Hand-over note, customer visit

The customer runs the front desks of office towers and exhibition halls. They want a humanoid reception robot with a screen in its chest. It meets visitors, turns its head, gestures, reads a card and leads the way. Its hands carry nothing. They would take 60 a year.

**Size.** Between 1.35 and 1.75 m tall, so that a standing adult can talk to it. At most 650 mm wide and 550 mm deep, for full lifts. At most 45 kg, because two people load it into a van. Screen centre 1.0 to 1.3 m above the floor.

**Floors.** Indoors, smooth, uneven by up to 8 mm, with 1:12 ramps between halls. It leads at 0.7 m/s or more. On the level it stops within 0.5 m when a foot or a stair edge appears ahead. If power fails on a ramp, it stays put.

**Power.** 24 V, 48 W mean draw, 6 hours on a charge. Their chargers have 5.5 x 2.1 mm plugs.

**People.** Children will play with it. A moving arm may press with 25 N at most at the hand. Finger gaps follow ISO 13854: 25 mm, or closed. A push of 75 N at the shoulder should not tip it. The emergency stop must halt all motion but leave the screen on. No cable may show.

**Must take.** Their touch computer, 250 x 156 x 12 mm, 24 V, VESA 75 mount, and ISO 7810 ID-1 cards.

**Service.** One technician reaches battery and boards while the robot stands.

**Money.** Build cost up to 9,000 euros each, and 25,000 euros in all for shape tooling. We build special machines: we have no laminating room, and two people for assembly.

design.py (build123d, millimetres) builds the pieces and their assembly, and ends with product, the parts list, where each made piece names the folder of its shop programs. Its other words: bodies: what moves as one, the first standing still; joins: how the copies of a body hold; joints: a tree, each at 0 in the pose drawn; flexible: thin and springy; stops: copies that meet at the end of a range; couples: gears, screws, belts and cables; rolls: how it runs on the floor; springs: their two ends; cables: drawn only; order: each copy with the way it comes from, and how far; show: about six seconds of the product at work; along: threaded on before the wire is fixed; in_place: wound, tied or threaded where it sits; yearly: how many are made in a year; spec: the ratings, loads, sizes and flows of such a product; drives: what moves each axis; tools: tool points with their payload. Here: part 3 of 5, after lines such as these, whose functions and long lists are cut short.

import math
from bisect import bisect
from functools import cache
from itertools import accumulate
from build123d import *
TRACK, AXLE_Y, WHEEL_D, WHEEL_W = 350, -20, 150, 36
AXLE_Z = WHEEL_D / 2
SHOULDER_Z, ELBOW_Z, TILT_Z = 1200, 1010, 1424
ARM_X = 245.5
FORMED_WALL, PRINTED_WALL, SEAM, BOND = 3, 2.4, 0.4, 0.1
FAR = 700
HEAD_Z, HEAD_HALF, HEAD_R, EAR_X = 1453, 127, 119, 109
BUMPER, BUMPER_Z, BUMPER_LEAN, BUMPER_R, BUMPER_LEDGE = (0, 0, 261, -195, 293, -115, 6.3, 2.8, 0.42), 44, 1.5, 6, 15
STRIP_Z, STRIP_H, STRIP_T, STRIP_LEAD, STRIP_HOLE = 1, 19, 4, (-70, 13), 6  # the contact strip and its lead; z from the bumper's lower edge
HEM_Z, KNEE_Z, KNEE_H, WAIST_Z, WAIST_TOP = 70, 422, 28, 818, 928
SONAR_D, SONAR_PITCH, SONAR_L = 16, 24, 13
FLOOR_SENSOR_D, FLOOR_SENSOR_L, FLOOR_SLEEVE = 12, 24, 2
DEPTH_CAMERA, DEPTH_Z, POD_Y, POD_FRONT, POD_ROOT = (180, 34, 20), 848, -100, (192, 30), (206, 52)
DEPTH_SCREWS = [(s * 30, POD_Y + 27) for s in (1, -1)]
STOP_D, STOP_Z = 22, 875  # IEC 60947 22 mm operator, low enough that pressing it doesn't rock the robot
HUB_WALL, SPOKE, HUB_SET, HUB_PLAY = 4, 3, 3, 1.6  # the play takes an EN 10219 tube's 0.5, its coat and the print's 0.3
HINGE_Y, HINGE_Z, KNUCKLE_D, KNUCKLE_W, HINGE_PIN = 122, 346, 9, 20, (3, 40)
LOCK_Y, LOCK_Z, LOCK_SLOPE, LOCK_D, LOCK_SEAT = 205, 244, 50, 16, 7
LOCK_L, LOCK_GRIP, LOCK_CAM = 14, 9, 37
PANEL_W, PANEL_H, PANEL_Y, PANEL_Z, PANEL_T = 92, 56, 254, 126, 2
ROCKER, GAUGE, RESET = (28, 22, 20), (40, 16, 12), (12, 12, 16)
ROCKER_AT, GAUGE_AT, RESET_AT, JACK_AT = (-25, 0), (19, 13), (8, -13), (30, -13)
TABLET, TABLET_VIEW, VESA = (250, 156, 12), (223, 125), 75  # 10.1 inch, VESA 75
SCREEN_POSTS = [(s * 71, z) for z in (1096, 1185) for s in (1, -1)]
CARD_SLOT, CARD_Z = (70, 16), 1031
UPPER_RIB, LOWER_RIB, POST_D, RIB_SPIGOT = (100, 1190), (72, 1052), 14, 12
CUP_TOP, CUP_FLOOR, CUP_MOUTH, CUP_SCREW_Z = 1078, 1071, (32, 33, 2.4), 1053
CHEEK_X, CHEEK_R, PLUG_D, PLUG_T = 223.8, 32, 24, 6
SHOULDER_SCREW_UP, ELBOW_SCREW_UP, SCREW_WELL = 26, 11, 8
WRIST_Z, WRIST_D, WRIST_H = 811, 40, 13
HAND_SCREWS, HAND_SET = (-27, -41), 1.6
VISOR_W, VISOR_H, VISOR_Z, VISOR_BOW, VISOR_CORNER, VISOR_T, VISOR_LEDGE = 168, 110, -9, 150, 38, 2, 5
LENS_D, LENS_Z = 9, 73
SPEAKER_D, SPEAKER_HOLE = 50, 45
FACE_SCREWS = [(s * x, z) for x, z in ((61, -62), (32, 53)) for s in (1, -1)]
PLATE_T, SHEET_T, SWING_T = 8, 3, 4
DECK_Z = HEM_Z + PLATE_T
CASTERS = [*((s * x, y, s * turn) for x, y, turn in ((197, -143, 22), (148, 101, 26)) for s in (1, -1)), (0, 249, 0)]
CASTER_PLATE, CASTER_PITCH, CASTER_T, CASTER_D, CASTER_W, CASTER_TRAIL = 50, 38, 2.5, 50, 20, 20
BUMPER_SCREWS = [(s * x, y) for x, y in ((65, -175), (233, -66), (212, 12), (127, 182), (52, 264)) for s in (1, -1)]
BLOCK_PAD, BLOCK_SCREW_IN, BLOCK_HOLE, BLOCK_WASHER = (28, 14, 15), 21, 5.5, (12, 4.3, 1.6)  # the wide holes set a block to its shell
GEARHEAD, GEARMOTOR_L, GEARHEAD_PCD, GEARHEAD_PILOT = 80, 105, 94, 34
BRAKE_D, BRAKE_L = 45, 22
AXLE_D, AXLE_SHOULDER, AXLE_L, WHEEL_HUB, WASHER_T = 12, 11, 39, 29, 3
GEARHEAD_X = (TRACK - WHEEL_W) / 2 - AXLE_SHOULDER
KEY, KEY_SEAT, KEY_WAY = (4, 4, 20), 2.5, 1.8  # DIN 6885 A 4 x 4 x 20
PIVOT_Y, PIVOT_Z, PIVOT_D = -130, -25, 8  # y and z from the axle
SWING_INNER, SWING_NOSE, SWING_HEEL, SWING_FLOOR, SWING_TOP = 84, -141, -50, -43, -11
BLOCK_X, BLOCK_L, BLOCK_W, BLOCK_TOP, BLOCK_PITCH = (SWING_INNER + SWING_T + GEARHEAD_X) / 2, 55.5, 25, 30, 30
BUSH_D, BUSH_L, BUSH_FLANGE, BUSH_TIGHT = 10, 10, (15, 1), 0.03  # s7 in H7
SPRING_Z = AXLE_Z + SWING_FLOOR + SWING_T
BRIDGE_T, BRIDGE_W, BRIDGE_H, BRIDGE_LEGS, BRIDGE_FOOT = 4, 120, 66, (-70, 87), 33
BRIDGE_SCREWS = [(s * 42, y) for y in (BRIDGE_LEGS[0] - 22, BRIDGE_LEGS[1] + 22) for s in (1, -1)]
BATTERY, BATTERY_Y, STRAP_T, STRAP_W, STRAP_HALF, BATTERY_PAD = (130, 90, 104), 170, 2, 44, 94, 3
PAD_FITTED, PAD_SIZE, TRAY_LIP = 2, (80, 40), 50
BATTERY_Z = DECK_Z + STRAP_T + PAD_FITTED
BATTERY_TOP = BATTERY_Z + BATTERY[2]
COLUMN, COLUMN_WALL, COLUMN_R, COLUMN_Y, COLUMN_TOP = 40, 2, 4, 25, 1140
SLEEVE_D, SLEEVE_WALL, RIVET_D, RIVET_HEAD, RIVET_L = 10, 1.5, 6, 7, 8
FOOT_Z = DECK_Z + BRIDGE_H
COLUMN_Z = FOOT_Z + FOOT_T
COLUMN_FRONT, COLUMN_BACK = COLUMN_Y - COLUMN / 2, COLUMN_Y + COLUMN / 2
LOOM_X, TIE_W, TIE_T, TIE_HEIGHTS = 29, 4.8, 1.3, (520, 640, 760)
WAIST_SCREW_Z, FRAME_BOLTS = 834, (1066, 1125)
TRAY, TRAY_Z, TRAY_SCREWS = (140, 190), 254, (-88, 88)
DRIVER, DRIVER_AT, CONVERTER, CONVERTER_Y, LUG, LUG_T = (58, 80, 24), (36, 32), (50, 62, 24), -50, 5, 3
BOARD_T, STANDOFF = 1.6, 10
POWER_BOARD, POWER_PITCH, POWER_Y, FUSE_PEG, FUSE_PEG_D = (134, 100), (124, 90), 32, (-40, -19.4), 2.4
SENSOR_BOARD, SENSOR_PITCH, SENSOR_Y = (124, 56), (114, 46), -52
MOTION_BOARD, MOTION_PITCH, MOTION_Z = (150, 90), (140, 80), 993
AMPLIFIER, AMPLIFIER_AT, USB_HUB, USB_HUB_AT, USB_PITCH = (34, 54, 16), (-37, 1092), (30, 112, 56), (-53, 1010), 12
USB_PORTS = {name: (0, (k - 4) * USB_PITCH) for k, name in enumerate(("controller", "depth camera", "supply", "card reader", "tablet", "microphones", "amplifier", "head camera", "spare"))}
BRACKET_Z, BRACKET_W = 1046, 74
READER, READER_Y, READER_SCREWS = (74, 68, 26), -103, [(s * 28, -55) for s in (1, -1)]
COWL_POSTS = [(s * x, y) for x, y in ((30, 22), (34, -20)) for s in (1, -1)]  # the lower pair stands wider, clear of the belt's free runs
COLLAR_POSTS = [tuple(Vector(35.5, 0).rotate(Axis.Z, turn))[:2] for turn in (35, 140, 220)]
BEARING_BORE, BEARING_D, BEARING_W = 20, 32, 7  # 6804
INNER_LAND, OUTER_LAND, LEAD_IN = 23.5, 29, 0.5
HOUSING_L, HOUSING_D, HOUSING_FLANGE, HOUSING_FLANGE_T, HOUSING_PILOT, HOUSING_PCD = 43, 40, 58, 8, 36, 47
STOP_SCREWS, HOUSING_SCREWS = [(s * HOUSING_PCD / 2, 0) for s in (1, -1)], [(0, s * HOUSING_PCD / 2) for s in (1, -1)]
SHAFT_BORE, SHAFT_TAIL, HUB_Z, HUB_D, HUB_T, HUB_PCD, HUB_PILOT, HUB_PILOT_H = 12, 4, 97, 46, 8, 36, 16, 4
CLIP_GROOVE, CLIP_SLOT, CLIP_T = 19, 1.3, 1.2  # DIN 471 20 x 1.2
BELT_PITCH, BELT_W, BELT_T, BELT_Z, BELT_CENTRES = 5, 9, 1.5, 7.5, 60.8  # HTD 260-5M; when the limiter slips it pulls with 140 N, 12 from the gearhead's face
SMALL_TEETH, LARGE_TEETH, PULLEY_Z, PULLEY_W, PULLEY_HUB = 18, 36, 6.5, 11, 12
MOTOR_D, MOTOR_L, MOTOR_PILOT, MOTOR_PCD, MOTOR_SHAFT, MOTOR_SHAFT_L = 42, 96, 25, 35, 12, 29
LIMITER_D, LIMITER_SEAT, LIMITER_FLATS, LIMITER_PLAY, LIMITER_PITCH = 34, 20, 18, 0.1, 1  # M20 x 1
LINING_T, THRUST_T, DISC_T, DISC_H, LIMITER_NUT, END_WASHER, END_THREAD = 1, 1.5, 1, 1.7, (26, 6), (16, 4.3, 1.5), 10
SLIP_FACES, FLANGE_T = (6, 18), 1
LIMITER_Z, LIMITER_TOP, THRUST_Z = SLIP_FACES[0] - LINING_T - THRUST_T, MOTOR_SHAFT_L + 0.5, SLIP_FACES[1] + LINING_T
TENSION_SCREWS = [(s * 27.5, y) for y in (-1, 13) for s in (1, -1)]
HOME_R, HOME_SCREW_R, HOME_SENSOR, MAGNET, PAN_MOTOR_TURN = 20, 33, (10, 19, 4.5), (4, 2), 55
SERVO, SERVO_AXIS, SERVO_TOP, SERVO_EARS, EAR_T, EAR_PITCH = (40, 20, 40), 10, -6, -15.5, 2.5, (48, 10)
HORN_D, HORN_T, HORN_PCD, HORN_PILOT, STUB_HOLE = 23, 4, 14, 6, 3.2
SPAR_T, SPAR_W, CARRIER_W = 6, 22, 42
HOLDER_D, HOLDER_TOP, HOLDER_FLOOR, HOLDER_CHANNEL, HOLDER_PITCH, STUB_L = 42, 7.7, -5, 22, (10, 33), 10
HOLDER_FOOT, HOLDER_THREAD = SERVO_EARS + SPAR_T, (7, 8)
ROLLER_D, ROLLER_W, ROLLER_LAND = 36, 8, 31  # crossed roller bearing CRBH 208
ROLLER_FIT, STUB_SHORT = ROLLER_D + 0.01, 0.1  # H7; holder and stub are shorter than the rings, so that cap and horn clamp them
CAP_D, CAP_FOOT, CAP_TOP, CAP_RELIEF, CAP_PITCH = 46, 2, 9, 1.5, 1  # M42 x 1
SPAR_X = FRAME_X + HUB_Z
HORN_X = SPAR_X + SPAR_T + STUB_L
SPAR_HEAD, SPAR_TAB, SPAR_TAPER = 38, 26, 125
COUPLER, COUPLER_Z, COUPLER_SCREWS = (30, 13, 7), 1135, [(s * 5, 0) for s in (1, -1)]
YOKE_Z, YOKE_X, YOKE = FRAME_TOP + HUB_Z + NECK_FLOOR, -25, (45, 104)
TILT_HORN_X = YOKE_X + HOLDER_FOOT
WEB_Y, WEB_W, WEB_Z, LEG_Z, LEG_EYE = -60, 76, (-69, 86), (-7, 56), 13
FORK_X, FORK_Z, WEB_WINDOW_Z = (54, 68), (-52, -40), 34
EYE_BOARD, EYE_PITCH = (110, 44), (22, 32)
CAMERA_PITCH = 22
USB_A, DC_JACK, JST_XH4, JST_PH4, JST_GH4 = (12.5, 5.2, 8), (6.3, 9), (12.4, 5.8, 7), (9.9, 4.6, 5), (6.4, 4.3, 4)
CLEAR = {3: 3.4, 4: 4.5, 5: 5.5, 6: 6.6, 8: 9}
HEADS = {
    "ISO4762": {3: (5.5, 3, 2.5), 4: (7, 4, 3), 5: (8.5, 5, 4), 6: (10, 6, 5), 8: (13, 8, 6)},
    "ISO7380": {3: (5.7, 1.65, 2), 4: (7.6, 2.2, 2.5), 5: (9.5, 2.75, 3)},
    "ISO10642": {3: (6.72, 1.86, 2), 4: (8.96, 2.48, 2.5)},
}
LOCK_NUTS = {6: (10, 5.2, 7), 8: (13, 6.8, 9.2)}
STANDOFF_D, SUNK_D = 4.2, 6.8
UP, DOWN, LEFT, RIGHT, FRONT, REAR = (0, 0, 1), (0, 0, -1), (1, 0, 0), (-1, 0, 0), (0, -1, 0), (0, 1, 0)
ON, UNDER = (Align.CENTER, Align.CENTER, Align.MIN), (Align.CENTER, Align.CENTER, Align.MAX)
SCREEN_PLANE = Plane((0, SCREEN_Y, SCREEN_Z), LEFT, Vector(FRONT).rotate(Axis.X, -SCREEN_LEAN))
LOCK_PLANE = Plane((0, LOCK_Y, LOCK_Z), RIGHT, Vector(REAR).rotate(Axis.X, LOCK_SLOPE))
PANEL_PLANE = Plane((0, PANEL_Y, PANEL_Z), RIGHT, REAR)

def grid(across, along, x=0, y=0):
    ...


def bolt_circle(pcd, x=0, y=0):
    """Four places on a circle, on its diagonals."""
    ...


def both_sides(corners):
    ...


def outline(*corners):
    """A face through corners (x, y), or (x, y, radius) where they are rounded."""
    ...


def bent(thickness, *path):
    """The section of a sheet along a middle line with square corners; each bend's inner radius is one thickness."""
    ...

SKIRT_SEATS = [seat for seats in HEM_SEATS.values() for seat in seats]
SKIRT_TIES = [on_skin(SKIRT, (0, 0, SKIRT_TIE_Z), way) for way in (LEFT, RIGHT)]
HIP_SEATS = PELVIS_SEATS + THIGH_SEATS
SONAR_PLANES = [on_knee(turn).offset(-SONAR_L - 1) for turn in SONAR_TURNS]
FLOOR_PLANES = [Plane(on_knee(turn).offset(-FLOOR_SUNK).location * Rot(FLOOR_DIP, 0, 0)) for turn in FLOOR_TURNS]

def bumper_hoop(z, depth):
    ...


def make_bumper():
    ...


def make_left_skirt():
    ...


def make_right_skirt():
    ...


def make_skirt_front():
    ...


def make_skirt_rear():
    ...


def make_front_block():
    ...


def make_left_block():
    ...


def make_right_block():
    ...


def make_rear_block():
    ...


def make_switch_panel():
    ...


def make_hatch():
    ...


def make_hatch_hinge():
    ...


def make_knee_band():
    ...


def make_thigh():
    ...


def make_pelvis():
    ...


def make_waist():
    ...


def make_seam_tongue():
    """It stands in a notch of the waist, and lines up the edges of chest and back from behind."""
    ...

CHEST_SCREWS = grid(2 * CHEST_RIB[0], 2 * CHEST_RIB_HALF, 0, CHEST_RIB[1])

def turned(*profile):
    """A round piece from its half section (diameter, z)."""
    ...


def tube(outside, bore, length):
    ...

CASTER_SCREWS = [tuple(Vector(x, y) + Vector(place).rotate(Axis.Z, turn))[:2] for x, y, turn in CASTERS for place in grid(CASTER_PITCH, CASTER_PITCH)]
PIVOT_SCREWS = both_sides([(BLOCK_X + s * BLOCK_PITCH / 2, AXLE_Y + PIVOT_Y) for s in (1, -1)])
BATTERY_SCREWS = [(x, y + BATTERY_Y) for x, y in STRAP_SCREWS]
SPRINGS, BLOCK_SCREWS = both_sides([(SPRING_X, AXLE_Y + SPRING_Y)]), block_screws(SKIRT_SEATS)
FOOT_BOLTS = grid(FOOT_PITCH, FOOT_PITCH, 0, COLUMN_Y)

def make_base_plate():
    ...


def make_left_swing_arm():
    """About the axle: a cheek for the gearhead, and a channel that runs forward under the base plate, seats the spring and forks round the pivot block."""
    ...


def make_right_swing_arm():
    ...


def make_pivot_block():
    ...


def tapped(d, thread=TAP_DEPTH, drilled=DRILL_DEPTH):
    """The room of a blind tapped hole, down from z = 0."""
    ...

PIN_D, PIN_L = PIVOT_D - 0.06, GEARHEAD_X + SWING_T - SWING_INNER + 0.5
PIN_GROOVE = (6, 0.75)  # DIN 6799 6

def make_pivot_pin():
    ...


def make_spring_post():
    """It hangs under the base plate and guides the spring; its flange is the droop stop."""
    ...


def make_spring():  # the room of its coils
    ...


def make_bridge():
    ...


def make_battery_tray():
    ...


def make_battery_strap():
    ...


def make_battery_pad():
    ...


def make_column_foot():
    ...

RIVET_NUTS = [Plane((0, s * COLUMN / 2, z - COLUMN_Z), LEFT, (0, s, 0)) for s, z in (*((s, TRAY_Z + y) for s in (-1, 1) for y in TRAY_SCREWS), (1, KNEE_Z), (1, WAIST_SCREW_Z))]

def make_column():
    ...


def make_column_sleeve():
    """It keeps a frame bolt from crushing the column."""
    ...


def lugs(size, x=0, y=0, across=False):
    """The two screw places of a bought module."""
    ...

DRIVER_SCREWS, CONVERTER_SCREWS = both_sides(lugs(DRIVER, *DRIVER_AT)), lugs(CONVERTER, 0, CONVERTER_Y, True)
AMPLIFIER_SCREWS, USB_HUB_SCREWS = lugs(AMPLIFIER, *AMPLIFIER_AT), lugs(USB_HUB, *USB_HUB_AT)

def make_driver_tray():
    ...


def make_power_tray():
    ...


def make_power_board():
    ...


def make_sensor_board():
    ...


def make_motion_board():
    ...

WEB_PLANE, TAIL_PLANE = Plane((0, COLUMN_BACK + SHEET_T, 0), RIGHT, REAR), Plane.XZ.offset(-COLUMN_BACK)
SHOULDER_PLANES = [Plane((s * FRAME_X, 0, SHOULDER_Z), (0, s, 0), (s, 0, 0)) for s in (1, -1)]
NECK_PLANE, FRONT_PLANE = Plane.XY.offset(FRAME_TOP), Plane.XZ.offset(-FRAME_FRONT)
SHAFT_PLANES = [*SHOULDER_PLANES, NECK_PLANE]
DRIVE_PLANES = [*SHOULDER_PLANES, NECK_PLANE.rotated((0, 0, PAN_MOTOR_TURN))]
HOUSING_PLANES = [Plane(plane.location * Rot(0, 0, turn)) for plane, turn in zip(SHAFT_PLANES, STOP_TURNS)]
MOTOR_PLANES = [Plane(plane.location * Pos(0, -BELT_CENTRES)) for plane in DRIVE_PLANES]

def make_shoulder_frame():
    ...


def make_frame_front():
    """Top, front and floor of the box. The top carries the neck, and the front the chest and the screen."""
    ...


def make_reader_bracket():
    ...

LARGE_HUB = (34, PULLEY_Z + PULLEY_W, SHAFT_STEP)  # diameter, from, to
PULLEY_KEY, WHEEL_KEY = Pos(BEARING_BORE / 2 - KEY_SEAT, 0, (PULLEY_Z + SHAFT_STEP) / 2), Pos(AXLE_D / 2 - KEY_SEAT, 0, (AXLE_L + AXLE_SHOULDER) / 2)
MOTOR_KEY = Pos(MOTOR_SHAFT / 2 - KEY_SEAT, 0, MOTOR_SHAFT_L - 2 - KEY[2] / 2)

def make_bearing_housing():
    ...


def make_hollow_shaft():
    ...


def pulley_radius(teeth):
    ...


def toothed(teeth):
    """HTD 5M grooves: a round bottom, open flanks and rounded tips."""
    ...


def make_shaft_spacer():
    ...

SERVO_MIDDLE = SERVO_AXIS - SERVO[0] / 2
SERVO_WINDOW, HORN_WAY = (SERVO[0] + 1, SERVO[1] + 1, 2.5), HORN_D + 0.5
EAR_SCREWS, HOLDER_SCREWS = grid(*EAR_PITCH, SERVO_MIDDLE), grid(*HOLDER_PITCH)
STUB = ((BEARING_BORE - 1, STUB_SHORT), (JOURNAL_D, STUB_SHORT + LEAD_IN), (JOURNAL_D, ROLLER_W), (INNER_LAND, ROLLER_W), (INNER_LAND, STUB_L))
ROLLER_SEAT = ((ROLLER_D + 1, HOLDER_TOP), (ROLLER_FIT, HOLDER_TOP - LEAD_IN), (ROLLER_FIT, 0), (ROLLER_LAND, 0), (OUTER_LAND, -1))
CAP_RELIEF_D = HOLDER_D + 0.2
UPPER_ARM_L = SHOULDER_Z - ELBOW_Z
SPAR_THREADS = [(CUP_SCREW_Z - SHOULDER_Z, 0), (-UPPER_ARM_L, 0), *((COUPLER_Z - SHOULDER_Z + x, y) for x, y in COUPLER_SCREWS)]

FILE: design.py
def make_upper_spar():
    """x runs up the arm from the shoulder axis."""
    head, tab, shank = SPAR_HEAD / 2, SPAR_TAB / 2, SPAR_W / 2
    with BuildPart() as spar:
        with BuildSketch():
            corners = ((tab, SHOULDER_SCREW_UP + 5, 3), (tab, head, 1), (head, head, 4), (head, -head, 20), (shank, -SPAR_TAPER, 20), (shank, -UPPER_ARM_L))
            add(outline(*((x, y, *r) for y, x, *r in both_sides(corners))))
            with Locations((-UPPER_ARM_L, 0)):
                Circle(tab)
        extrude(amount=SPAR_T)
        Hole(HUB_PILOT / 2)
        with Locations(bolt_circle(HUB_PCD)):
            Hole(CLEAR[4] / 2)
        with Locations(SPAR_THREADS):
            Hole(1.5)
        with Locations(Plane.XY.reverse()), Locations(bolt_circle(HORN_PCD, -UPPER_ARM_L)):
            CounterSinkHole(CLEAR[3] / 2, SUNK_D / 2, counter_sink_angle=90)
        with Locations([Plane((SHOULDER_SCREW_UP, s * tab, SPAR_T / 2), z_dir=(0, s, 0)) for s in (1, -1)]):
            add(tapped(3), mode=Mode.SUBTRACT)
    return spar.part


def servo_seat():
    """The window of the servo and its horn, its tapped holes and the holes for the bearing holder, about the servo's axis."""
    with BuildSketch() as seat:
        with Locations((SERVO_MIDDLE, 0)):
            RectangleRounded(*SERVO_WINDOW)
        Circle(HORN_WAY / 2)
        with Locations(EAR_SCREWS):
            Circle(1.5)
        with Locations(HOLDER_SCREWS):
            Circle(CLEAR[3] / 2)
    return seat.sketch


def make_forearm_spar():
    """x runs up the arm from the elbow axis."""
    head, shank, wrist = CARRIER_W / 2, SPAR_W / 2, WRIST_Z - ELBOW_Z
    with BuildPart() as spar:
        with BuildSketch():
            corners = ((head, 19, 4), (head, -40, 10), (shank, -62, 20), (shank, wrist + HAND_SCREWS[-1] - 7, 3))
            add(outline(*((x, y, *r) for y, x, *r in both_sides(corners))))
            add(servo_seat(), mode=Mode.SUBTRACT)
        extrude(amount=SPAR_T)
        edges = [Plane((ELBOW_SCREW_UP, s * head, SPAR_T / 2), z_dir=(0, s, 0)) for s in (1, -1)] + [Plane((wrist + z, -shank, SPAR_T / 2), z_dir=FRONT) for z in HAND_SCREWS]
        with Locations(edges):
            add(tapped(3), mode=Mode.SUBTRACT)
    return spar.part


def make_bearing_holder():
    """It straddles the servo and carries the joint's crossed roller bearing, so that the horn takes only torque."""
    with BuildPart() as holder:
        add(turned(*ROLLER_SEAT, (OUTER_LAND, HOLDER_FOOT), (HOLDER_D, HOLDER_FOOT), (HOLDER_D, HOLDER_TOP - LEAD_IN), (HOLDER_D - 1, HOLDER_TOP)))
        with Locations((0, 0, HOLDER_FLOOR)):
            Box(FAR, HOLDER_CHANNEL, 10, align=UNDER, mode=Mode.SUBTRACT)
        with Locations(Plane.XY.offset(HOLDER_FOOT).reverse()), Locations(HOLDER_SCREWS):
            add(tapped(3, *HOLDER_THREAD), mode=Mode.SUBTRACT)
    return holder.part


def make_bearing_cap():
    """A knurled ring nut on the holder, whose lip clamps the bearing's outer ring."""
    relief = ROLLER_W - CAP_RELIEF
    inside = ((ROLLER_LAND, CAP_TOP), (ROLLER_LAND, ROLLER_W), (CAP_RELIEF_D, ROLLER_W), (CAP_RELIEF_D, relief), (HOLDER_D, relief), (HOLDER_D, CAP_FOOT))
    return turned(*inside, (CAP_D, CAP_FOOT), (CAP_D, CAP_TOP))


def make_stub_axle():
    with BuildPart() as stub:
        add(turned((0, STUB_SHORT), *STUB, (0, STUB_L)))
        Hole(HORN_PILOT / 2)
        with Locations(bolt_circle(HORN_PCD)):
            Hole(STUB_HOLE / 2)
    return stub.part


def make_neck_yoke():
    """A length of aluminium angle, about the pan axis."""
    with BuildPart() as yoke:
        with BuildSketch(Plane.XZ), Locations((YOKE_X, 0)):
            Rectangle(YOKE[0], SPAR_T, align=Align.MIN)
            Rectangle(SPAR_T, YOKE[1], align=Align.MIN)
        extrude(amount=CARRIER_W / 2, both=True)
        Hole(HUB_PILOT / 2, SPAR_T)
        with Locations(bolt_circle(HUB_PCD)):
            Hole(CLEAR[4] / 2, SPAR_T)
        with BuildSketch(Plane((YOKE_X, 0, TILT_Z - YOKE_Z), UP, LEFT)):
            add(servo_seat())
        extrude(amount=SPAR_T, mode=Mode.SUBTRACT)
    return yoke.part


def make_head_bracket():
    """About the middle of the head: a leg on the tilt axle, and a web for face, eyes and camera that forks over the pocket of the neck."""
    t, axis, leg = SHEET_T, TILT_Z - HEAD_Z, TILT_HORN_X - STUB_L - SHEET_T / 2
    half, (low, high), root = WEB_W / 2, WEB_Z, leg + 1.5 * SHEET_T
    web = Plane.XZ.offset(-WEB_Y)
    with BuildPart() as bracket:
        with BuildSketch(Plane.XY.offset(axis + LEG_Z[0])):
            add(bent(t, (leg, WEB_Y + 3 * t), (leg, WEB_Y + t / 2), (root + 10, WEB_Y + t / 2)))
        extrude(amount=LEG_Z[1] - LEG_Z[0])
        with BuildSketch(Plane((leg, 0, axis), REAR, LEFT)):
            add(outline((WEB_Y + 2 * t, LEG_Z[0]), (-LEG_EYE - 6, LEG_Z[0], 6), (4 - LEG_EYE, -LEG_EYE, 10), (LEG_EYE, -LEG_EYE, 12), (LEG_EYE, 24, 16), (-30, LEG_Z[1], 20), (WEB_Y + 2 * t, LEG_Z[1])))
        extrude(amount=t / 2, both=True)
        with BuildSketch(web):
            fork = ((FORK_X[0], FORK_Z[0], 3), (FORK_X[0], low, 5), (FORK_X[1], low, 5), (FORK_X[1], FORK_Z[1], 6), (half, FORK_Z[1]))
            add(outline(*both_sides((*fork, (half, high - 24, 6), (half - 20, high, 6)))))
        extrude(amount=-t)
        with BuildSketch(web):
            for places, d in ((FACE_SCREWS + both_sides([(CAMERA_PITCH / 2, LENS_Z)]), CLEAR[3]), (grid(*EYE_PITCH, 0, VISOR_Z), STANDOFF_D)):
                with Locations(places):
                    Circle(d / 2)
            with Locations((0, WEB_WINDOW_Z)):
                RectangleRounded(44, 28, 6)
        extrude(amount=-t, mode=Mode.SUBTRACT)
        with Locations(Plane((leg, 0, axis), UP, LEFT)), Locations(bolt_circle(HORN_PCD)):
            Hole(CLEAR[3] / 2, t)
    return bracket.part


# ======== Standard parts


@cache
def make_screw(name):
    standard, size = name.split()
    d, length = map(int, size[1:].split("x"))
    tip = ((d, 0.12 * d - length), (0.76 * d, -length), (0, -length))
    if standard == "ISO4026":
        top, socket, profile = 0, d / 2, ((0, 0), (d, 0), *tip)
    else:
        head, top, socket = HEADS[standard][d]
        if standard == "ISO10642":
            top, profile = 0, ((0, 0), (head, 0), (d, -top), *tip)
        elif standard == "ISO7380":
            profile = ((0, top), (0.5 * head, top), (0.9 * head, 0.4 * top), (head, 0.15 * top), (head, 0), (d, 0), *tip)
        else:
            profile = ((0, top), (0.9 * head, top), (head, 0.9 * top), (head, 0), (d, 0), *tip)
    with BuildPart() as screw:
        add(turned(*profile))
        with BuildSketch(Plane.XY.offset(top)):
            RegularPolygon(socket / 2, 6, major_radius=False)
        extrude(amount=-0.4 * d, mode=Mode.SUBTRACT)
    return screw.part


def make_tapping_screw():
    with BuildPart() as screw:
        add(turned((0, 2.4), (3.6, 2.4), (5.5, 1.4), (5.5, 0), (2.9, 0), (2.9, -7.2), (0.6, -9.5), (0, -9.5)))
        with Locations((0, 0, 2.4)), PolarLocations(0, 2, 0, 180):
            Box(3, 0.7, 2.6, mode=Mode.SUBTRACT)
    return screw.part


def make_nut(d, flats, hexagon, height=0):
    with BuildPart() as nut:
        with BuildSketch():
            RegularPolygon(flats / 2, 6, major_radius=False)
        extrude(amount=hexagon)
        if height:
            Cylinder(0.45 * flats, height, align=ON)
        Hole(d / 2)
    return nut.part


def make_insert(d):
    return turned((d, 0), (d + 1, 0), (d + 1, -2 * d), (d, -2 * d))


def make_clip(outside, groove, thickness, gap):
    with BuildPart() as clip:
        add(tube(outside, groove, thickness))
        Box(outside, gap, 2 * thickness, align=(Align.MIN, Align.CENTER, Align.CENTER), mode=Mode.SUBTRACT)
    return clip.part


def make_dowel(d, length):
    return turned((0, 0), (d - 0.4, 0), (d, 0.2), (d, length - 0.2), (d - 0.4, length), (0, length))


def make_charge_socket():
    return turned((0, -7), (5.6, -7), (5.6, 2), (10, 2), (10, 0), (8, 0), (8, -8), (6.5, -8), (6.5, -13), (0, -13))


def make_bush():
    flange, t = BUSH_FLANGE
    return turned((PIVOT_D, t), (flange, t), (flange, 0), (BUSH_D + BUSH_TIGHT, 0), (BUSH_D + BUSH_TIGHT, t + LEAD_IN - BUSH_L), (BUSH_D - 1, t - BUSH_L), (PIVOT_D, t - BUSH_L))


def make_cable_bush():
    barbs = [corner for z in (-1.5, -4.5) for corner in ((SHAFT_BORE, z), (SHAFT_BORE + 0.4, z), (SHAFT_BORE, z - 2))]
    return turned((SHAFT_BORE - 1, 3.5), (SHAFT_BORE + 1, 4.5), (15, 4.5), (15, 0), (SHAFT_BORE, 0), *barbs, (SHAFT_BORE - 0.4, -8), (SHAFT_BORE - 1, -8))


def make_rivet_nut():  # without the bulge that setting raises behind the wall
    return turned((4.4, 0), (RIVET_HEAD, 0), (RIVET_D, (RIVET_D - RIVET_HEAD) / 2), (RIVET_D, -RIVET_L), (4, -RIVET_L), (4, -3), (4.4, -3))


def make_cable_tie():
    with BuildPart() as tie:
        with BuildSketch():
            RectangleRounded(2 * (LOOM_X + 4 + TIE_T), COLUMN + 2 * TIE_T, 13)
            offset(amount=-TIE_T, mode=Mode.SUBTRACT)
            with Locations((0, COLUMN / 2)):
                Rectangle(8, 6, align=(Align.CENTER, Align.MIN))
        extrude(amount=TIE_W)
    return tie.part




def make_caster_plate():
    with BuildPart() as plate:
        with BuildSketch():
            RectangleRounded(CASTER_PLATE, CASTER_PLATE, 6)
        extrude(amount=-CASTER_T)
        Cylinder(17, 9, align=UNDER)
        Cylinder(4, 14, align=UNDER)
        with Locations((0, 0, -13.1)):
            Cylinder(6, 1.5, align=UNDER)
        with Locations(grid(CASTER_PITCH, CASTER_PITCH)):
            Hole(CLEAR[5] / 2)
    return plate.part


def make_caster_fork():
    axle = (CASTER_TRAIL, CASTER_D / 2 - HEM_Z)
    with BuildPart() as fork:
        with BuildSketch(Plane.YZ):
            add(outline((-11, -10), (11, -10), (axle[0] + 14, axle[1] - 7, 6), (axle[0] - 6, axle[1] - 7, 6)))
        extrude(amount=CASTER_W / 2 + 2.5, both=True)
        with Locations((0, 0, -13)):
            Box(CASTER_W + 1, FAR, FAR, align=UNDER, mode=Mode.SUBTRACT)
            Cylinder(17, 3.95, align=ON)
            Hole(4.05, 5)
        with Locations(Plane.YZ * Pos(*axle)):
            Cylinder(3, CASTER_W + 8)
    return fork.part


def make_caster_wheel():
    with BuildPart() as wheel:
        Cylinder(CASTER_D / 2, CASTER_W)
        fillet(wheel.edges().filter_by(GeomType.CIRCLE), 5)
        Hole(3.05)
    return wheel.part

def make_wheel_gearmotor():
    with BuildPart() as motor:
        with BuildSketch():
            RectangleRounded(GEARHEAD, GEARHEAD, 6)
        extrude(amount=-55)
        Cylinder(GEARHEAD / 2 - 2, GEARMOTOR_L, align=UNDER)
        fillet(motor.edges().sort_by(Axis.Z)[0], 4)
        Cylinder(BRAKE_D / 2, GEARMOTOR_L + BRAKE_L, align=UNDER)
        Cylinder(GEARHEAD_PILOT / 2, SHEET_T, align=ON)
        Hole(7.55, 20)
        with Locations(bolt_circle(GEARHEAD_PCD)):
            Hole(2.5, 12)
    return motor.part


def make_key():
    with BuildPart() as key:
        with BuildSketch(Plane((0, 0, 0), UP, LEFT)):
            SlotOverall(KEY[2], KEY[0])
        extrude(amount=KEY[1])
    return key.part


def make_wheel_shaft():
    with BuildPart() as shaft:
        add(turned((0, -19.9), (15, -19.9), (15, AXLE_SHOULDER), (AXLE_D - 0.02, AXLE_SHOULDER), (AXLE_D - 0.02, AXLE_L - LEAD_IN), (AXLE_D - 1, AXLE_L), (5, AXLE_L), (5, AXLE_L - 12), (0, AXLE_L - 12)))
        add(WHEEL_KEY * make_key(), mode=Mode.SUBTRACT)
    return shaft.part


def make_wheel():
    with BuildPart() as wheel:
        with BuildSketch(Plane.XZ):
            r = WHEEL_D / 2
            add(outline((AXLE_D / 2, 0), (15, 0), (15, 12, 3), (r - 20, 12, 3), (r - 18, 0), (r, 0, 9), (r, WHEEL_W, 9), (r - 18, WHEEL_W), (r - 20, 20, 3), (15, 20, 3), (15, WHEEL_HUB), (AXLE_D / 2, WHEEL_HUB)))
        revolve(axis=Axis.Z)
        Box(AXLE_D / 2 + KEY_WAY, KEY[0], FAR, align=(Align.MIN, Align.CENTER, Align.CENTER), mode=Mode.SUBTRACT)
        with PolarLocations(36, 6):
            Hole(11)
    return wheel.part


def make_joint_gearmotor():
    with BuildPart() as motor:
        add(turned((0, 2), (MOTOR_PILOT, 2), (MOTOR_PILOT, 0), (MOTOR_D, 0), (MOTOR_D, -46), (34, -46), (34, 10 - MOTOR_L), (32, 10 - MOTOR_L), (32, -MOTOR_L), (0, -MOTOR_L)))
        Hole(7.55, 12)
        with Locations(bolt_circle(MOTOR_PCD)):
            Hole(2, 9)
    return motor.part


def make_joint_motor_shaft():
    d, end = MOTOR_SHAFT - 0.02, MOTOR_SHAFT_L
    with BuildPart() as shaft:
        add(turned((0, -11.9), (15, -11.9), (15, LIMITER_Z), (d, LIMITER_Z), (d, end - LEAD_IN), (d - 1, end), (4, end), (4, end - END_THREAD), (0, end - END_THREAD)))
        add(MOTOR_KEY * make_key(), mode=Mode.SUBTRACT)
    return shaft.part


def make_motor_pulley():
    low, high = SLIP_FACES
    with BuildPart() as pulley:
        extrude(Pos(0, 0, low) * toothed(SMALL_TEETH), high - low, UP)
        with Locations((0, 0, low), (0, 0, high - FLANGE_T)):
            Cylinder(LIMITER_D / 2, FLANGE_T, align=ON)
        Hole((LIMITER_SEAT + LIMITER_PLAY / 2) / 2)
    return pulley.part


def make_limiter_hub():
    flange, seat = LIMITER_Z + THRUST_T, LIMITER_SEAT
    with BuildPart() as hub:
        add(turned((MOTOR_SHAFT, LIMITER_Z), (LIMITER_D, LIMITER_Z), (LIMITER_D, flange), (seat, flange), (seat, LIMITER_TOP - LEAD_IN), (seat - 1, LIMITER_TOP), (MOTOR_SHAFT, LIMITER_TOP)))
        Box(MOTOR_SHAFT / 2 + KEY_WAY, KEY[0], FAR, align=(Align.MIN, Align.CENTER, Align.CENTER), mode=Mode.SUBTRACT)
        with Locations((0, 0, SLIP_FACES[1])), GridLocations(1, LIMITER_FLATS + seat, 1, 2):
            Box(seat, seat, FAR, align=ON, mode=Mode.SUBTRACT)
    return hub.part


def make_limiter_plate():
    """It turns with the hub, on its two flats, so that slipping doesn't undo the nut."""
    with BuildPart() as plate:
        with BuildSketch():
            Circle(LIMITER_D / 2)
            with BuildSketch(mode=Mode.SUBTRACT):
                Circle((LIMITER_SEAT + LIMITER_PLAY) / 2)
                Rectangle(LIMITER_D, LIMITER_FLATS + LIMITER_PLAY, mode=Mode.INTERSECT)
        extrude(amount=THRUST_T)
    return plate.part


def make_limiter_spring():
    bore = LIMITER_SEAT + SEAM
    return turned((LIMITER_D, 0), (LIMITER_D, DISC_T), (bore + 1, DISC_H), (bore, DISC_H), (bore, DISC_H - DISC_T), (LIMITER_D - 1, 0))


def make_belt():  # without its teeth
    large, small = pulley_radius(LARGE_TEETH), pulley_radius(SMALL_TEETH)
    lean = math.degrees(math.asin((large - small) / BELT_CENTRES))
    with BuildPart() as belt:
        with BuildSketch():
            for more, mode in ((BELT_T, Mode.ADD), (0, Mode.SUBTRACT)):
                with BuildLine():
                    a, b = CenterArc((0, 0), large + more, -lean, 180 + 2 * lean), CenterArc((0, -BELT_CENTRES), small + more, 180 + lean, 180 - 2 * lean)
                    Line(a @ 1, b @ 0)
                    Line(b @ 1, a @ 0)
                make_face(mode=mode)
        extrude(amount=BELT_W)
    return belt.part


def make_home_sensor():
    with BuildPart() as sensor:
        with Locations((0, HOME_SENSOR[1] / 2 - 4.5)):
            Box(*HOME_SENSOR, align=ON)
        Hole(CLEAR[3] / 2)
    return sensor.part


def make_floor_sensor():
    with BuildPart() as sensor:
        Cylinder(FLOOR_SENSOR_D / 2, FLOOR_SENSOR_L, align=UNDER)
        chamfer(sensor.edges().filter_by(GeomType.CIRCLE), LEAD_IN)
        Hole(FLOOR_SENSOR_D / 2 - 1.5, 0.5)
        with Locations((0, 0, -FLOOR_SENSOR_L)):
            Box(*JST_GH4, align=ON, mode=Mode.SUBTRACT)
    return sensor.part


def make_contact_strip():
    """A rubber switch band, the face of the bumper all round."""
    section = ((0, STRIP_T - 2), (2, STRIP_T), (STRIP_H - 3, STRIP_T), (STRIP_H, 1))
    with BuildPart() as strip:
        add(Solid.make_loft([bumper_hoop(STRIP_Z + z, -out) for z, out in section], ruled=True))
        add(Solid.make_loft([bumper_hoop(z, -BOND) for z in (0, HEM_Z - BUMPER_Z)]), mode=Mode.SUBTRACT)
    return strip.part


SERVO_SOCKET = Plane((SERVO_AXIS - SERVO[0], 0, SERVO_TOP - SERVO[2] + 8), REAR, RIGHT)
TABLET_USB, TABLET_JACK, STOP_SOCKET_Z = (-22, 6), (-42, 6), -28


def make_servo():
    with BuildPart() as servo:
        with BuildSketch(Plane.XY.offset(SERVO_TOP)), Locations((SERVO_MIDDLE, 0)):
            RectangleRounded(*SERVO[:2], 2)
        extrude(amount=-SERVO[2])
        with Locations((SERVO_MIDDLE, 0, SERVO_EARS)):
            Box(EAR_PITCH[0] + 7, SERVO[1] - 2, EAR_T, align=UNDER)
        with Locations(EAR_SCREWS):
            Hole(CLEAR[3] / 2)
        Hole(3.03, 14)
        with Locations(SERVO_SOCKET):
            Box(*JST_PH4, align=UNDER, mode=Mode.SUBTRACT)
    return servo.part


def make_arm_coupler():
    length, _, height = COUPLER
    with BuildPart() as coupler:
        Box(*COUPLER, align=ON)
        with Locations(COUPLER_SCREWS):
            Hole(CLEAR[3] / 2)
        with Locations([Plane((s * length / 2, 0, height / 2), REAR, (s, 0, 0)) for s in (1, -1)]):
            Box(*JST_PH4, align=UNDER, mode=Mode.SUBTRACT)
    return coupler.part


def make_servo_horn():
    with BuildPart() as horn:
        add(turned((0, 2), (HORN_PILOT - 0.05, 2), (HORN_PILOT - 0.05, 0), (HORN_D, 0), (HORN_D, -HORN_T), (6, -HORN_T), (6, -13.9), (0, -13.9)))
        with Locations(bolt_circle(HORN_PCD)):
            Hole(1.5)
    return horn.part


def make_case(size, radius=2):
    with BuildPart() as case:
        Box(*size, align=ON)
        fillet(case.edges(), radius)
    return case.part


def make_module(size, fins=True):
    with BuildPart() as module:
        with BuildSketch():
            RectangleRounded(*size[:2], 2)
        extrude(amount=size[2])
        with BuildSketch():
            RectangleRounded(size[0] - 10, size[1] + 4 * LUG, 3)
        extrude(amount=LUG_T)
        with Locations(lugs(size)):
            Hole(CLEAR[3] / 2)
        if fins:
            with Locations((0, 0, size[2])), GridLocations(6, 1, int(size[0] / 6) - 1, 1):
                Box(2.5, size[1], 4, mode=Mode.SUBTRACT)
    return module.part


def make_usb_hub():
    """Seven ports, the tablet's and the supply's stand in one row, and face the free room in the belly."""
    with BuildPart() as hub:
        add(make_module(USB_HUB, fins=False))
        with Locations([(*place, USB_HUB[2]) for name, place in USB_PORTS.items() if name != "supply"]):
            Box(*USB_A, align=UNDER, mode=Mode.SUBTRACT)
        with Locations((*USB_PORTS["supply"], USB_HUB[2])):
            Hole(DC_JACK[0] / 2, DC_JACK[1])
    return hub.part


def make_tablet():
    with BuildPart() as tablet:
        with BuildSketch():
            RectangleRounded(*TABLET[:2], 3.6)
        extrude(amount=-TABLET[2])
        with BuildSketch():
            Rectangle(*TABLET_VIEW)
            with Locations((0, 7 - TABLET[1] / 2)):
                Circle(3)
        extrude(amount=-0.3, mode=Mode.SUBTRACT)
        with Locations(Plane.XY.offset(-TABLET[2])):
            with Locations(grid(VESA, VESA)):
                Hole(2, 7)
            with Locations(TABLET_USB):
                Box(*USB_A, align=ON, mode=Mode.SUBTRACT)
            with Locations(TABLET_JACK):
                Hole(DC_JACK[0] / 2, DC_JACK[1])
    return tablet.part


def make_depth_camera():
    width, depth, height = DEPTH_CAMERA
    with BuildPart() as camera:
        with BuildSketch(Plane.XZ):
            SlotOverall(width, height)
        extrude(amount=-depth)
        with Locations(Plane.XZ), Locations((-38, 0), (12, 0), (38, 0)):
            Hole(5.5, 0.8)
        with Locations([(x, y - POD_Y - 1, height / 2) for x, y in DEPTH_SCREWS]):
            Hole(1.5, 7)
    return camera.part


def make_head_camera():
    with BuildPart() as camera:
        Box(CAMERA_PITCH + 8, 18, 10, align=ON)
        Cylinder(7, 18, align=ON)
        Cylinder(LENS_D / 2, 30, align=ON)
        with GridLocations(CAMERA_PITCH, 1, 2, 1):
            Hole(1.5, 7)
        with Locations(Plane((0, -9, 5), LEFT, FRONT)):
            Box(*JST_GH4, align=UNDER, mode=Mode.SUBTRACT)
    return camera.part


def make_sonar():
    with BuildPart() as sonar:
        Box(46, 20, 5, align=UNDER)
        with GridLocations(SONAR_PITCH, 1, 2, 1):
            Cylinder(SONAR_D / 2, SONAR_L - 1, align=ON)
            with Locations((0, 0, SONAR_L - 1)):
                Hole(SONAR_D / 2 - 1.5, 0.8)
    return sonar.part


def make_card_reader():
    width, depth, height = READER
    with BuildPart() as reader:
        with Locations((0, READER_Y, BRACKET_Z - CARD_Z)):
            Box(width, depth, height, align=(Align.CENTER, Align.MIN, Align.MAX))
        with BuildSketch(Plane.XZ.offset(-READER_Y)):
            RectangleRounded(CARD_SLOT[0] - 1, CARD_SLOT[1] - 1, 3)
        extrude(amount=6)
        with Locations((0, READER_Y)):
            Box(55, 80, 2, mode=Mode.SUBTRACT)  # ISO 7810 ID-1 card
        with Locations([(x, y, BRACKET_Z - CARD_Z) for x, y in READER_SCREWS]):
            Hole(1.5, 7)
    return reader.part


def make_speaker():
    return turned((0, -3), (14, -4), (SPEAKER_D - 8, 2.5), (SPEAKER_D, 2.5), (SPEAKER_D, 0), (SPEAKER_HOLE - 0.6, 0), (SPEAKER_HOLE - 0.6, -3), (28, -10), (28, -19), (0, -19))


def make_snap_in(size, proud):
    """A panel part with a bezel, a face that stands proud of it, and two barbs."""
    width, height, depth = size
    with BuildPart() as unit:
        Box(width, height, depth, align=UNDER)
        Box(width + 3, height + 3, 2, align=ON)
        Box(width - 3, height - 3, 2 + proud, align=ON)
        with BuildSketch(Plane.XZ):
            add(outline(*both_sides(((width / 2 + 0.5, -PANEL_T - BOND), (width / 2 - 0.5, -PANEL_T - 6)))))
        extrude(amount=3, both=True)
    return unit.part


def make_stop_button():
    with BuildPart() as button:
        add(turned((0, 26), (40, 26), (40, 16), (20, 14), (20, 8), (30, 8), (30, 0), (STOP_D, 0), (STOP_D, -14), (STOP_D - 2, -14), (STOP_D - 2, -36), (0, -36)))
        fillet(button.edges().filter_by(GeomType.CIRCLE).sort_by(Axis.Z)[-1], 6)
        with Locations(Plane((0, 1 - STOP_D / 2, STOP_SOCKET_Z), LEFT, FRONT)):
            Box(*JST_XH4, align=UNDER, mode=Mode.SUBTRACT)
    return button.part


def make_lock_barrel():
    return turned((10.1, 2.5), (LOCK_D + 3, 2.5), (LOCK_D + 5, 0), (LOCK_D, 0), (LOCK_D, -LOCK_L), (10.1, -LOCK_L))


def make_lock_plug():
    with BuildPart() as plug:
        add(turned((0, 3.5), (13, 3.5), (13, 2.55), (10, 2.55), (10, -LOCK_L - BOND), (4, -LOCK_L - BOND), (4, -4), (0, -4)))
        with Locations((0, 0, 3.5)):
            Box(1.5, 7, 10, mode=Mode.SUBTRACT)
    return plug.part


def make_lock_cam():
    with BuildPart() as cam:
        with BuildSketch(Plane.YZ):
            add(bent(1.5, (8, -LOCK_L - 0.85), (-16, -LOCK_L - 0.85), (-16, -LOCK_GRIP - 0.75), (-LOCK_CAM, -LOCK_GRIP - 0.75)))
        extrude(amount=7, both=True)
        Hole(CLEAR[4] / 2)
    return cam.part


# ======== Assembly


def on(planes, places=((0, 0),), z=0, under=False):
    """Places on one plane or several, z above it; under turns them over."""
    planes = planes if isinstance(planes, list) else [planes]
    return [plane.location * Location((x, y, z), (180 * under, 0, 0)) for plane in planes for x, y in places]


def pair(x, y, z, way=LEFT, x_dir=UP):
    """A plane on the left, and its fellow on the right."""
    return [Plane((s * x, y, z), x_dir, (s * way[0], *way[1:])) for s in (1, -1)]


def put(piece, places):
    return [Location(place) * piece for place in places]


DECK = Plane.XY.offset(DECK_Z)
DRIVER_TRAY, POWER_TRAY = Plane((0, COLUMN_FRONT, TRAY_Z), LEFT, FRONT), Plane((0, COLUMN_BACK, TRAY_Z), RIGHT, REAR)
MOTION_PLANE, EYE_PLANE = Plane((0, COLUMN_BACK, MOTION_Z), RIGHT, REAR), Plane((0, WEB_Y + SHEET_T, HEAD_Z + VISOR_Z), LEFT, FRONT)
AXLES, PIVOTS = pair(GEARHEAD_X, AXLE_Y, AXLE_Z), pair(SWING_INNER, AXLE_Y + PIVOT_Y, AXLE_Z + PIVOT_Z, x_dir=DOWN)
SERVO_PLANES = [*pair(HORN_X, 0, ELBOW_Z, RIGHT), Plane((TILT_HORN_X, 0, TILT_Z), UP, RIGHT)]
EARS, HEAD_WEB = pair(EAR_X, 0, HEAD_Z), Plane((0, WEB_Y, HEAD_Z), LEFT, FRONT)
WRISTS = [Plane((s * ARM_X, 0, WRIST_Z)) for s in (1, -1)]
COUPLERS = pair(SPAR_X + SPAR_T, 0, COUPLER_Z)
BOARD_SEATS = ((POWER_TRAY, grid(*POWER_PITCH, 0, POWER_Y)), (MOTION_PLANE, grid(*MOTION_PITCH)), (EYE_PLANE, grid(*EYE_PITCH)), (DRIVER_TRAY, grid(*SENSOR_PITCH, 0, SENSOR_Y)))
SUNK = (SUNK_D - HEADS["ISO10642"][3][0]) / 2
BATTERY_FACES = [
    Plane((0, BATTERY_Y, BATTERY_TOP), LEFT, DOWN), *pair(BATTERY[0] / 2, BATTERY_Y, BATTERY_Z + BATTERY[2] / 2, RIGHT),
    Plane((0, BATTERY_Y, BATTERY_Z)), *(Plane((0, BATTERY_Y + s * BATTERY[1] / 2, DECK_Z + TRAY_LIP - PAD_SIZE[1] / 2), LEFT, (0, -s, 0)) for s in (1, -1)),
]
SHELL_SCREWS = ((SPAR_X + SPAR_T / 2, SPAR_TAB / 2, SHOULDER_Z + SHOULDER_SCREW_UP), (ARM_X, CARRIER_W / 2, ELBOW_Z + ELBOW_SCREW_UP))
UPPER_SHELL_SCREWS, FOREARM_SHELL_SCREWS = ([Plane((s * x, k * (y + HUB_WALL), z), UP, (0, k, 0)) for s in (1, -1) for k in (-1, 1)] for x, y, z in SHELL_SCREWS)

# Each kind of screw: its size, and where its heads bear
SCREWS = {
    "Caster screw": ("ISO7380 M5x8", on(Plane.XY, CASTER_SCREWS, HEM_Z - CASTER_T, True)),
    "Bumper screw": ("ISO7380 M4x10", on(Plane.XY, BUMPER_SCREWS, HEM_Z - FORMED_WALL, True)),
    "Pivot block screw": ("ISO4762 M5x16", on(DECK, PIVOT_SCREWS)),
    "Gearhead screw": ("ISO7380 M5x12", on(AXLES, bolt_circle(GEARHEAD_PCD), SWING_T)),
    "Wheel screw": ("ISO4762 M5x12", on(AXLES, z=AXLE_SHOULDER + WHEEL_HUB + WASHER_T)),
    "Spring screw": ("ISO4762 M6x20", on(DECK, SPRINGS)),
    "Bridge screw": ("ISO4762 M6x12", on(DECK, BRIDGE_SCREWS, BRIDGE_T)),
    "Foot bolt": ("ISO4762 M8x20", on(Plane.XY, FOOT_BOLTS, COLUMN_Z)),
    "Strap screw": ("ISO4762 M5x10", on(DECK, BATTERY_SCREWS, 2 * STRAP_T)),
    "Tray screw": ("ISO7380 M4x12", on([DRIVER_TRAY, POWER_TRAY], [(0, y) for y in TRAY_SCREWS], SHEET_T)),
    "Module screw": (
        "ISO4762 M3x6",
        on(DRIVER_TRAY, DRIVER_SCREWS, SHEET_T + LUG_T) + on(POWER_TRAY, CONVERTER_SCREWS, SHEET_T + LUG_T) + on(WEB_PLANE, AMPLIFIER_SCREWS, LUG_T) + on(TAIL_PLANE, USB_HUB_SCREWS, LUG_T),
    ),
    "Board screw": ("ISO7380 M3x8", [place for seat in BOARD_SEATS for place in on(*seat, STANDOFF + BOARD_T)]),
    "Block screw": ("ISO4762 M4x22", on(DECK, BLOCK_SCREWS, BLOCK_PAD[2] + BLOCK_WASHER[2])),
    "Skirt screw": ("ISO10642 M3x8", on(SKIRT_SEATS, z=-SUNK)),
    "Hip screw": ("ISO10642 M3x8", on(HIP_SEATS, z=-SUNK)),
    "Knee screw": ("ISO10642 M3x8", on(SKIRT_TIES, z=-SUNK)),
    "Cam screw": ("ISO7380 M4x8", on(LOCK_PLANE, z=-LOCK_L - BOND - 1.5, under=True)),
    "Hub screw": ("ISO4762 M4x12", on(Plane((0, COLUMN_BACK, 0), RIGHT, REAR), [(0, KNEE_Z), (0, WAIST_SCREW_Z)], HUB_WALL)),
    "Depth camera screw": ("ISO4762 M3x8", on(Plane.XY, DEPTH_SCREWS, DEPTH_Z + DEPTH_CAMERA[2] / 2 + SHEET_T)),
    "Frame bolt": ("ISO4762 M6x55", on(WEB_PLANE, [(0, z) for z in FRAME_BOLTS])),
    "Housing screw": ("ISO7380 M4x10", on(HOUSING_PLANES, HOUSING_SCREWS)),
    "Stop screw": ("ISO4762 M5x10", on(HOUSING_PLANES, STOP_SCREWS)),
    "Motor screw": ("ISO10642 M4x10", on(MOTOR_PLANES, bolt_circle(MOTOR_PCD), SHEET_T)),
    "Tension screw": ("ISO7380 M4x8", on(MOTOR_PLANES, TENSION_SCREWS, SHEET_T)),
    "Home sensor screw": ("ISO7380 M3x8", on(DRIVE_PLANES, [(0, -HOME_SCREW_R)], HOME_SENSOR[2])),
    "Limiter screw": ("ISO7380 M4x10", on(MOTOR_PLANES, z=LIMITER_TOP + END_WASHER[2])),
    "Shaft set screw": ("ISO4026 M4x5", [place * Rot(0, 90, 0) for place in on(SHAFT_PLANES, [(PULLEY_KEY.position.X + KEY[1] + 5, 0)], sum(LARGE_HUB[1:]) / 2)]),
    "Reader screw": ("ISO4762 M3x8", on(Plane.XY, READER_SCREWS, BRACKET_Z + SHEET_T)),
    "Cowl screw": ("ISO4762 M3x8", on(SHOULDER_PLANES, COWL_POSTS, HUB_WALL)),
    "Collar screw": ("ISO4762 M3x8", on(NECK_PLANE, COLLAR_POSTS, HUB_WALL)),
    "Chest screw": ("ISO4762 M3x8", on(FRONT_PLANE, CHEST_SCREWS, HUB_WALL)),
    "Tablet screw": ("ISO7380 M4x8", on(SCREEN_PLANE, grid(VESA, VESA), -TABLET[2] - SHEET_T, True)),
    "Screen screw": ("ISO4762 M4x10", on(FRONT_PLANE, SCREEN_POSTS, -SHEET_T, True)),
    "Back screw": ("ISO4762 M3x8", on(WEB_PLANE, both_sides((UPPER_RIB, LOWER_RIB)), HUB_WALL)),
    "Spar screw": ("ISO4762 M4x14", on(SHOULDER_PLANES, bolt_circle(HUB_PCD), HUB_Z + SPAR_T)),
    "Coupler screw": ("ISO4762 M3x12", on(COUPLERS, COUPLER_SCREWS, COUPLER[2])),
    "Upper arm screw": ("ISO4762 M3x10", on(UPPER_SHELL_SCREWS)),
    "Elbow housing screw": ("ISO4762 M3x8", on(pair(SPAR_X - SHEET_T, 0, CUP_SCREW_Z, RIGHT))),
    "Elbow screw": ("ISO10642 M3x20", on(SERVO_PLANES[:2], bolt_circle(HORN_PCD), STUB_L + SPAR_T - SUNK)),
    "Plug screw": ("ISO10642 M3x12", on(pair(SPAR_X - PLUG_T, 0, ELBOW_Z, RIGHT))),
    "Servo screw": ("ISO4762 M3x8", on(SERVO_PLANES, EAR_SCREWS, SERVO_EARS - EAR_T, True)),
    "Holder screw": ("ISO4762 M3x12", on(SERVO_PLANES, HOLDER_SCREWS, SERVO_EARS, True)),
    "Forearm screw": ("ISO4762 M3x10", on(FOREARM_SHELL_SCREWS)),
    "Hand screw": ("ISO4762 M3x10", on([Plane((s * ARM_X, SPAR_W / 2 + HUB_WALL, WRIST_Z + z), UP, REAR) for s in (1, -1) for z in HAND_SCREWS])),
    "Yoke screw": ("ISO4762 M4x16", on(Plane.XY, bolt_circle(HUB_PCD), YOKE_Z + SPAR_T)),
    "Tilt screw": ("ISO4762 M3x18", on(SERVO_PLANES[2], bolt_circle(HORN_PCD), STUB_L + SHEET_T)),
    "Head camera screw": ("ISO4762 M3x8", on(HEAD_WEB, both_sides([(CAMERA_PITCH / 2, LENS_Z)]), -SHEET_T, True)),
    "Face screw": ("ISO4762 M3x8", on(HEAD_WEB, FACE_SCREWS, -SHEET_T, True)),
}


def screws(name):
    size, places = SCREWS[name]
    return put(make_screw(size), places)


if __name__ == "__main__":
    half_turns = [Location(), Rot(0, 0, 180)]
    motors = on(MOTOR_PLANES)
    bearings = on(DRIVE_PLANES, z=-BEARING_W) + on(DRIVE_PLANES, z=-HOUSING_L)
    rollers = on(SERVO_PLANES)
    head, column = Location((0, 0, HEAD_Z)), Location((0, COLUMN_Y, COLUMN_Z))
    assembly = Compound(children=[
        Location((0, 0, HEM_Z)) * make_base_plate(),  # Base plate-1
        *put(make_caster_plate(), [Location((x, y, HEM_Z), turn) for x, y, turn in CASTERS]),  # Caster plate
        *put(make_caster_fork(), [(x, y, HEM_Z) for x, y, _ in CASTERS]),  # Caster fork
        *put(make_caster_wheel(), [Location((x, y + CASTER_TRAIL, CASTER_D / 2), (0, 90, 0)) for x, y, _ in CASTERS]),  # Caster wheel
        *put(make_pivot_block(), on(Plane.XY, both_sides([(BLOCK_X, AXLE_Y + PIVOT_Y)]), HEM_Z, True)),  # Pivot block
        *put(make_bush(), [place for plane in PIVOTS for s in (1, -1) for place in on(plane, z=BLOCK_X - SWING_INNER + s * BLOCK_L / 2, under=s < 0)]),  # Pivot bush
        Location((0, AXLE_Y, AXLE_Z)) * make_left_swing_arm(),  # Left swing arm-1
        Location((0, AXLE_Y, AXLE_Z)) * make_right_swing_arm(),  # Right swing arm-1
        *put(make_pivot_pin(), on(PIVOTS)),  # Pivot pin
        *put(make_clip(12, PIN_GROOVE[0], 0.7, 5.2), on(PIVOTS, z=PIN_L + 0.02)),  # Pivot clip
        *put(make_wheel_gearmotor(), on(AXLES)),  # Wheel gearmotor
        *put(make_wheel_shaft(), on(AXLES)),  # Wheel shaft
        *put(make_key(), [place * WHEEL_KEY for place in on(AXLES)]),  # Wheel key
        *put(make_wheel(), on(AXLES, z=AXLE_SHOULDER)),  # Wheel
        *put(tube(17, 6.4, WASHER_T), on(AXLES, z=AXLE_SHOULDER + WHEEL_HUB)),  # Wheel washer
        *put(make_spring(), on(Plane.XY, SPRINGS, SPRING_Z)),  # Spring
        *put(make_spring_post(), on(Plane.XY, SPRINGS, HEM_Z)),  # Spring post
        Location((0, 0, DECK_Z)) * make_bridge(),  # Bridge-1
        Location((0, COLUMN_Y, FOOT_Z)) * make_column_foot(),  # Column foot-1
        column * make_column(),  # Column-1
        *put(make_column_sleeve(), on(Plane.XZ, [(0, z) for z in FRAME_BOLTS], -COLUMN_BACK)),  # Column sleeve
        *put(make_rivet_nut(), [column * place for place in on(RIVET_NUTS)]),  # Rivet nut
        *put(make_cable_tie(), [(0, COLUMN_Y, z) for z in TIE_HEIGHTS]),  # Cable tie
        *put(make_nut(8, *LOCK_NUTS[8]), on(Plane.XY, FOOT_BOLTS, FOOT_Z - BRIDGE_T, True)),  # Foot nut
        Location((0, BATTERY_Y, DECK_Z)) * make_battery_tray(),  # Battery tray-1
        Location((0, BATTERY_Y, BATTERY_Z)) * make_case(BATTERY, 4),  # Battery-1
        *put(make_battery_pad(), on(BATTERY_FACES, z=-PAD_FITTED)),  # Battery pad
        Location((0, BATTERY_Y, DECK_Z + STRAP_T)) * make_battery_strap(),  # Battery strap-1
        Location(DRIVER_TRAY) * make_driver_tray(),  # Driver tray-1
        Location(POWER_TRAY) * make_power_tray(),  # Power tray-1
        *put(make_module(DRIVER), on(DRIVER_TRAY, both_sides([DRIVER_AT]), SHEET_T)),  # Wheel driver
        Location(POWER_TRAY) * Location((0, CONVERTER_Y, SHEET_T), 90) * make_module(CONVERTER),  # Converter-1
        *put(tube(STANDOFF_D, 3, STANDOFF), [place for seat in BOARD_SEATS for place in on(*seat)]),  # Standoff
        Location(POWER_TRAY) * Location((0, POWER_Y, STANDOFF)) * make_power_board(),  # Power board-1
        Location(DRIVER_TRAY) * Location((0, SENSOR_Y, STANDOFF)) * make_sensor_board(),  # Sensor board-1
        Location((0, 0, BUMPER_Z)) * make_bumper(),  # Bumper-1
        Location((0, 0, BUMPER_Z)) * make_contact_strip(),  # Contact strip-1
        Location() * make_left_skirt(),  # Left skirt-1
        Location() * make_right_skirt(),  # Right skirt-1
        Location() * make_skirt_front(),  # Skirt front-1
        Location() * make_skirt_rear(),  # Skirt rear-1
        Location() * make_front_block(),  # Front block-1
        Location() * make_left_block(),  # Left block-1
        Location() * make_right_block(),  # Right block-1
        Location() * make_rear_block(),  # Rear block-1
        *put(tube(*BLOCK_WASHER), on(DECK, BLOCK_SCREWS, BLOCK_PAD[2])),  # Block washer
        *put(make_insert(3), on(SKIRT_SEATS, z=-FORMED_WALL - BOND)),  # Skirt insert
        Location() * make_switch_panel(),  # Switch panel-1

        *put(make_snap_in(ROCKER, 3), on(PANEL_PLANE, [ROCKER_AT])),  # Main switch
        *put(make_snap_in(GAUGE, 0.5), on(PANEL_PLANE, [GAUGE_AT])),  # Charge gauge
        *put(make_snap_in(RESET, 3), on(PANEL_PLANE, [RESET_AT])),  # Reset button
        *put(make_charge_socket(), on(PANEL_PLANE, [JACK_AT])),  # Charge socket
        *put(make_nut(8, 13, 4), on(PANEL_PLANE, [JACK_AT], -PANEL_T, True)),  # Socket nut
        Location() * make_hatch_hinge(),  # Hatch hinge-1
        Location() * make_hatch(),  # Hatch-1
        Location((-HINGE_PIN[1] / 2, HINGE_Y, HINGE_Z), (0, 90, 0)) * make_dowel(*HINGE_PIN),  # Hatch pin-1
        Location(LOCK_PLANE) * make_lock_barrel(),  # Lock barrel-1
        Location(LOCK_PLANE) * make_lock_plug(),  # Lock plug-1
        Location(LOCK_PLANE) * make_lock_cam(),  # Lock cam-1
        *put(make_nut(LOCK_D, 20, 3), on(LOCK_PLANE, z=-LOCK_SEAT, under=True)),  # Lock nut
        Location() * make_knee_band(),  # Knee band-1
        *put(make_insert(3), on(SKIRT_TIES, z=-FORMED_WALL - BOND)),  # Knee insert
        *put(make_insert(3), on(HIP_SEATS, z=-FORMED_WALL - BOND)),  # Hip insert
        *put(make_sonar(), on(SONAR_PLANES)),  # Sonar
        *put(make_floor_sensor(), on(FLOOR_PLANES)),  # Floor sensor
        *put(make_thigh(), half_turns),  # Thigh
        *put(make_pelvis(), half_turns),  # Pelvis
        Location() * make_waist(),  # Waist-1
        *put(make_seam_tongue(), half_turns),  # Seam tongue
        Location((0, POD_Y + 1, DEPTH_Z)) * make_depth_camera(),  # Depth camera-1
        Location() * make_shoulder_frame(),  # Shoulder frame-1
        Location() * make_frame_front(),  # Frame front-1
        Location() * make_reader_bracket(),  # Reader bracket-1
        *put(make_nut(6, *LOCK_NUTS[6]), [Plane((0, COLUMN_FRONT - t, z), LEFT, FRONT) for t, z in zip((SHEET_T, 0), FRAME_BOLTS)]),  # Frame nut
        Location(MOTION_PLANE.offset(STANDOFF)) * make_motion_board(),  # Motion board-1
        *put(make_usb_hub(), on(TAIL_PLANE, [USB_HUB_AT])),  # USB hub
        *put(make_module(AMPLIFIER), on(WEB_PLANE, [AMPLIFIER_AT])),  # Amplifier
        Location((0, 0, CARD_Z)) * make_card_reader(),  # Card reader-1
        *put(make_bearing_housing(), on(HOUSING_PLANES)),  # Bearing housing
        *put(tube(BEARING_D, 24.2, BEARING_W), bearings),  # Bearing outer ring
        *put(tube(23.8, BEARING_BORE, BEARING_W), bearings),  # Bearing inner ring
        *put(make_hollow_shaft(), on(SHAFT_PLANES)),  # Hollow shaft
        *put(make_shaft_spacer(), on(SHAFT_PLANES)),  # Shaft spacer
        *put(make_clip(24, CLIP_GROOVE, CLIP_T, 2), on(SHAFT_PLANES, z=-HOUSING_L - CLIP_T - BOND / 2)),  # Circlip
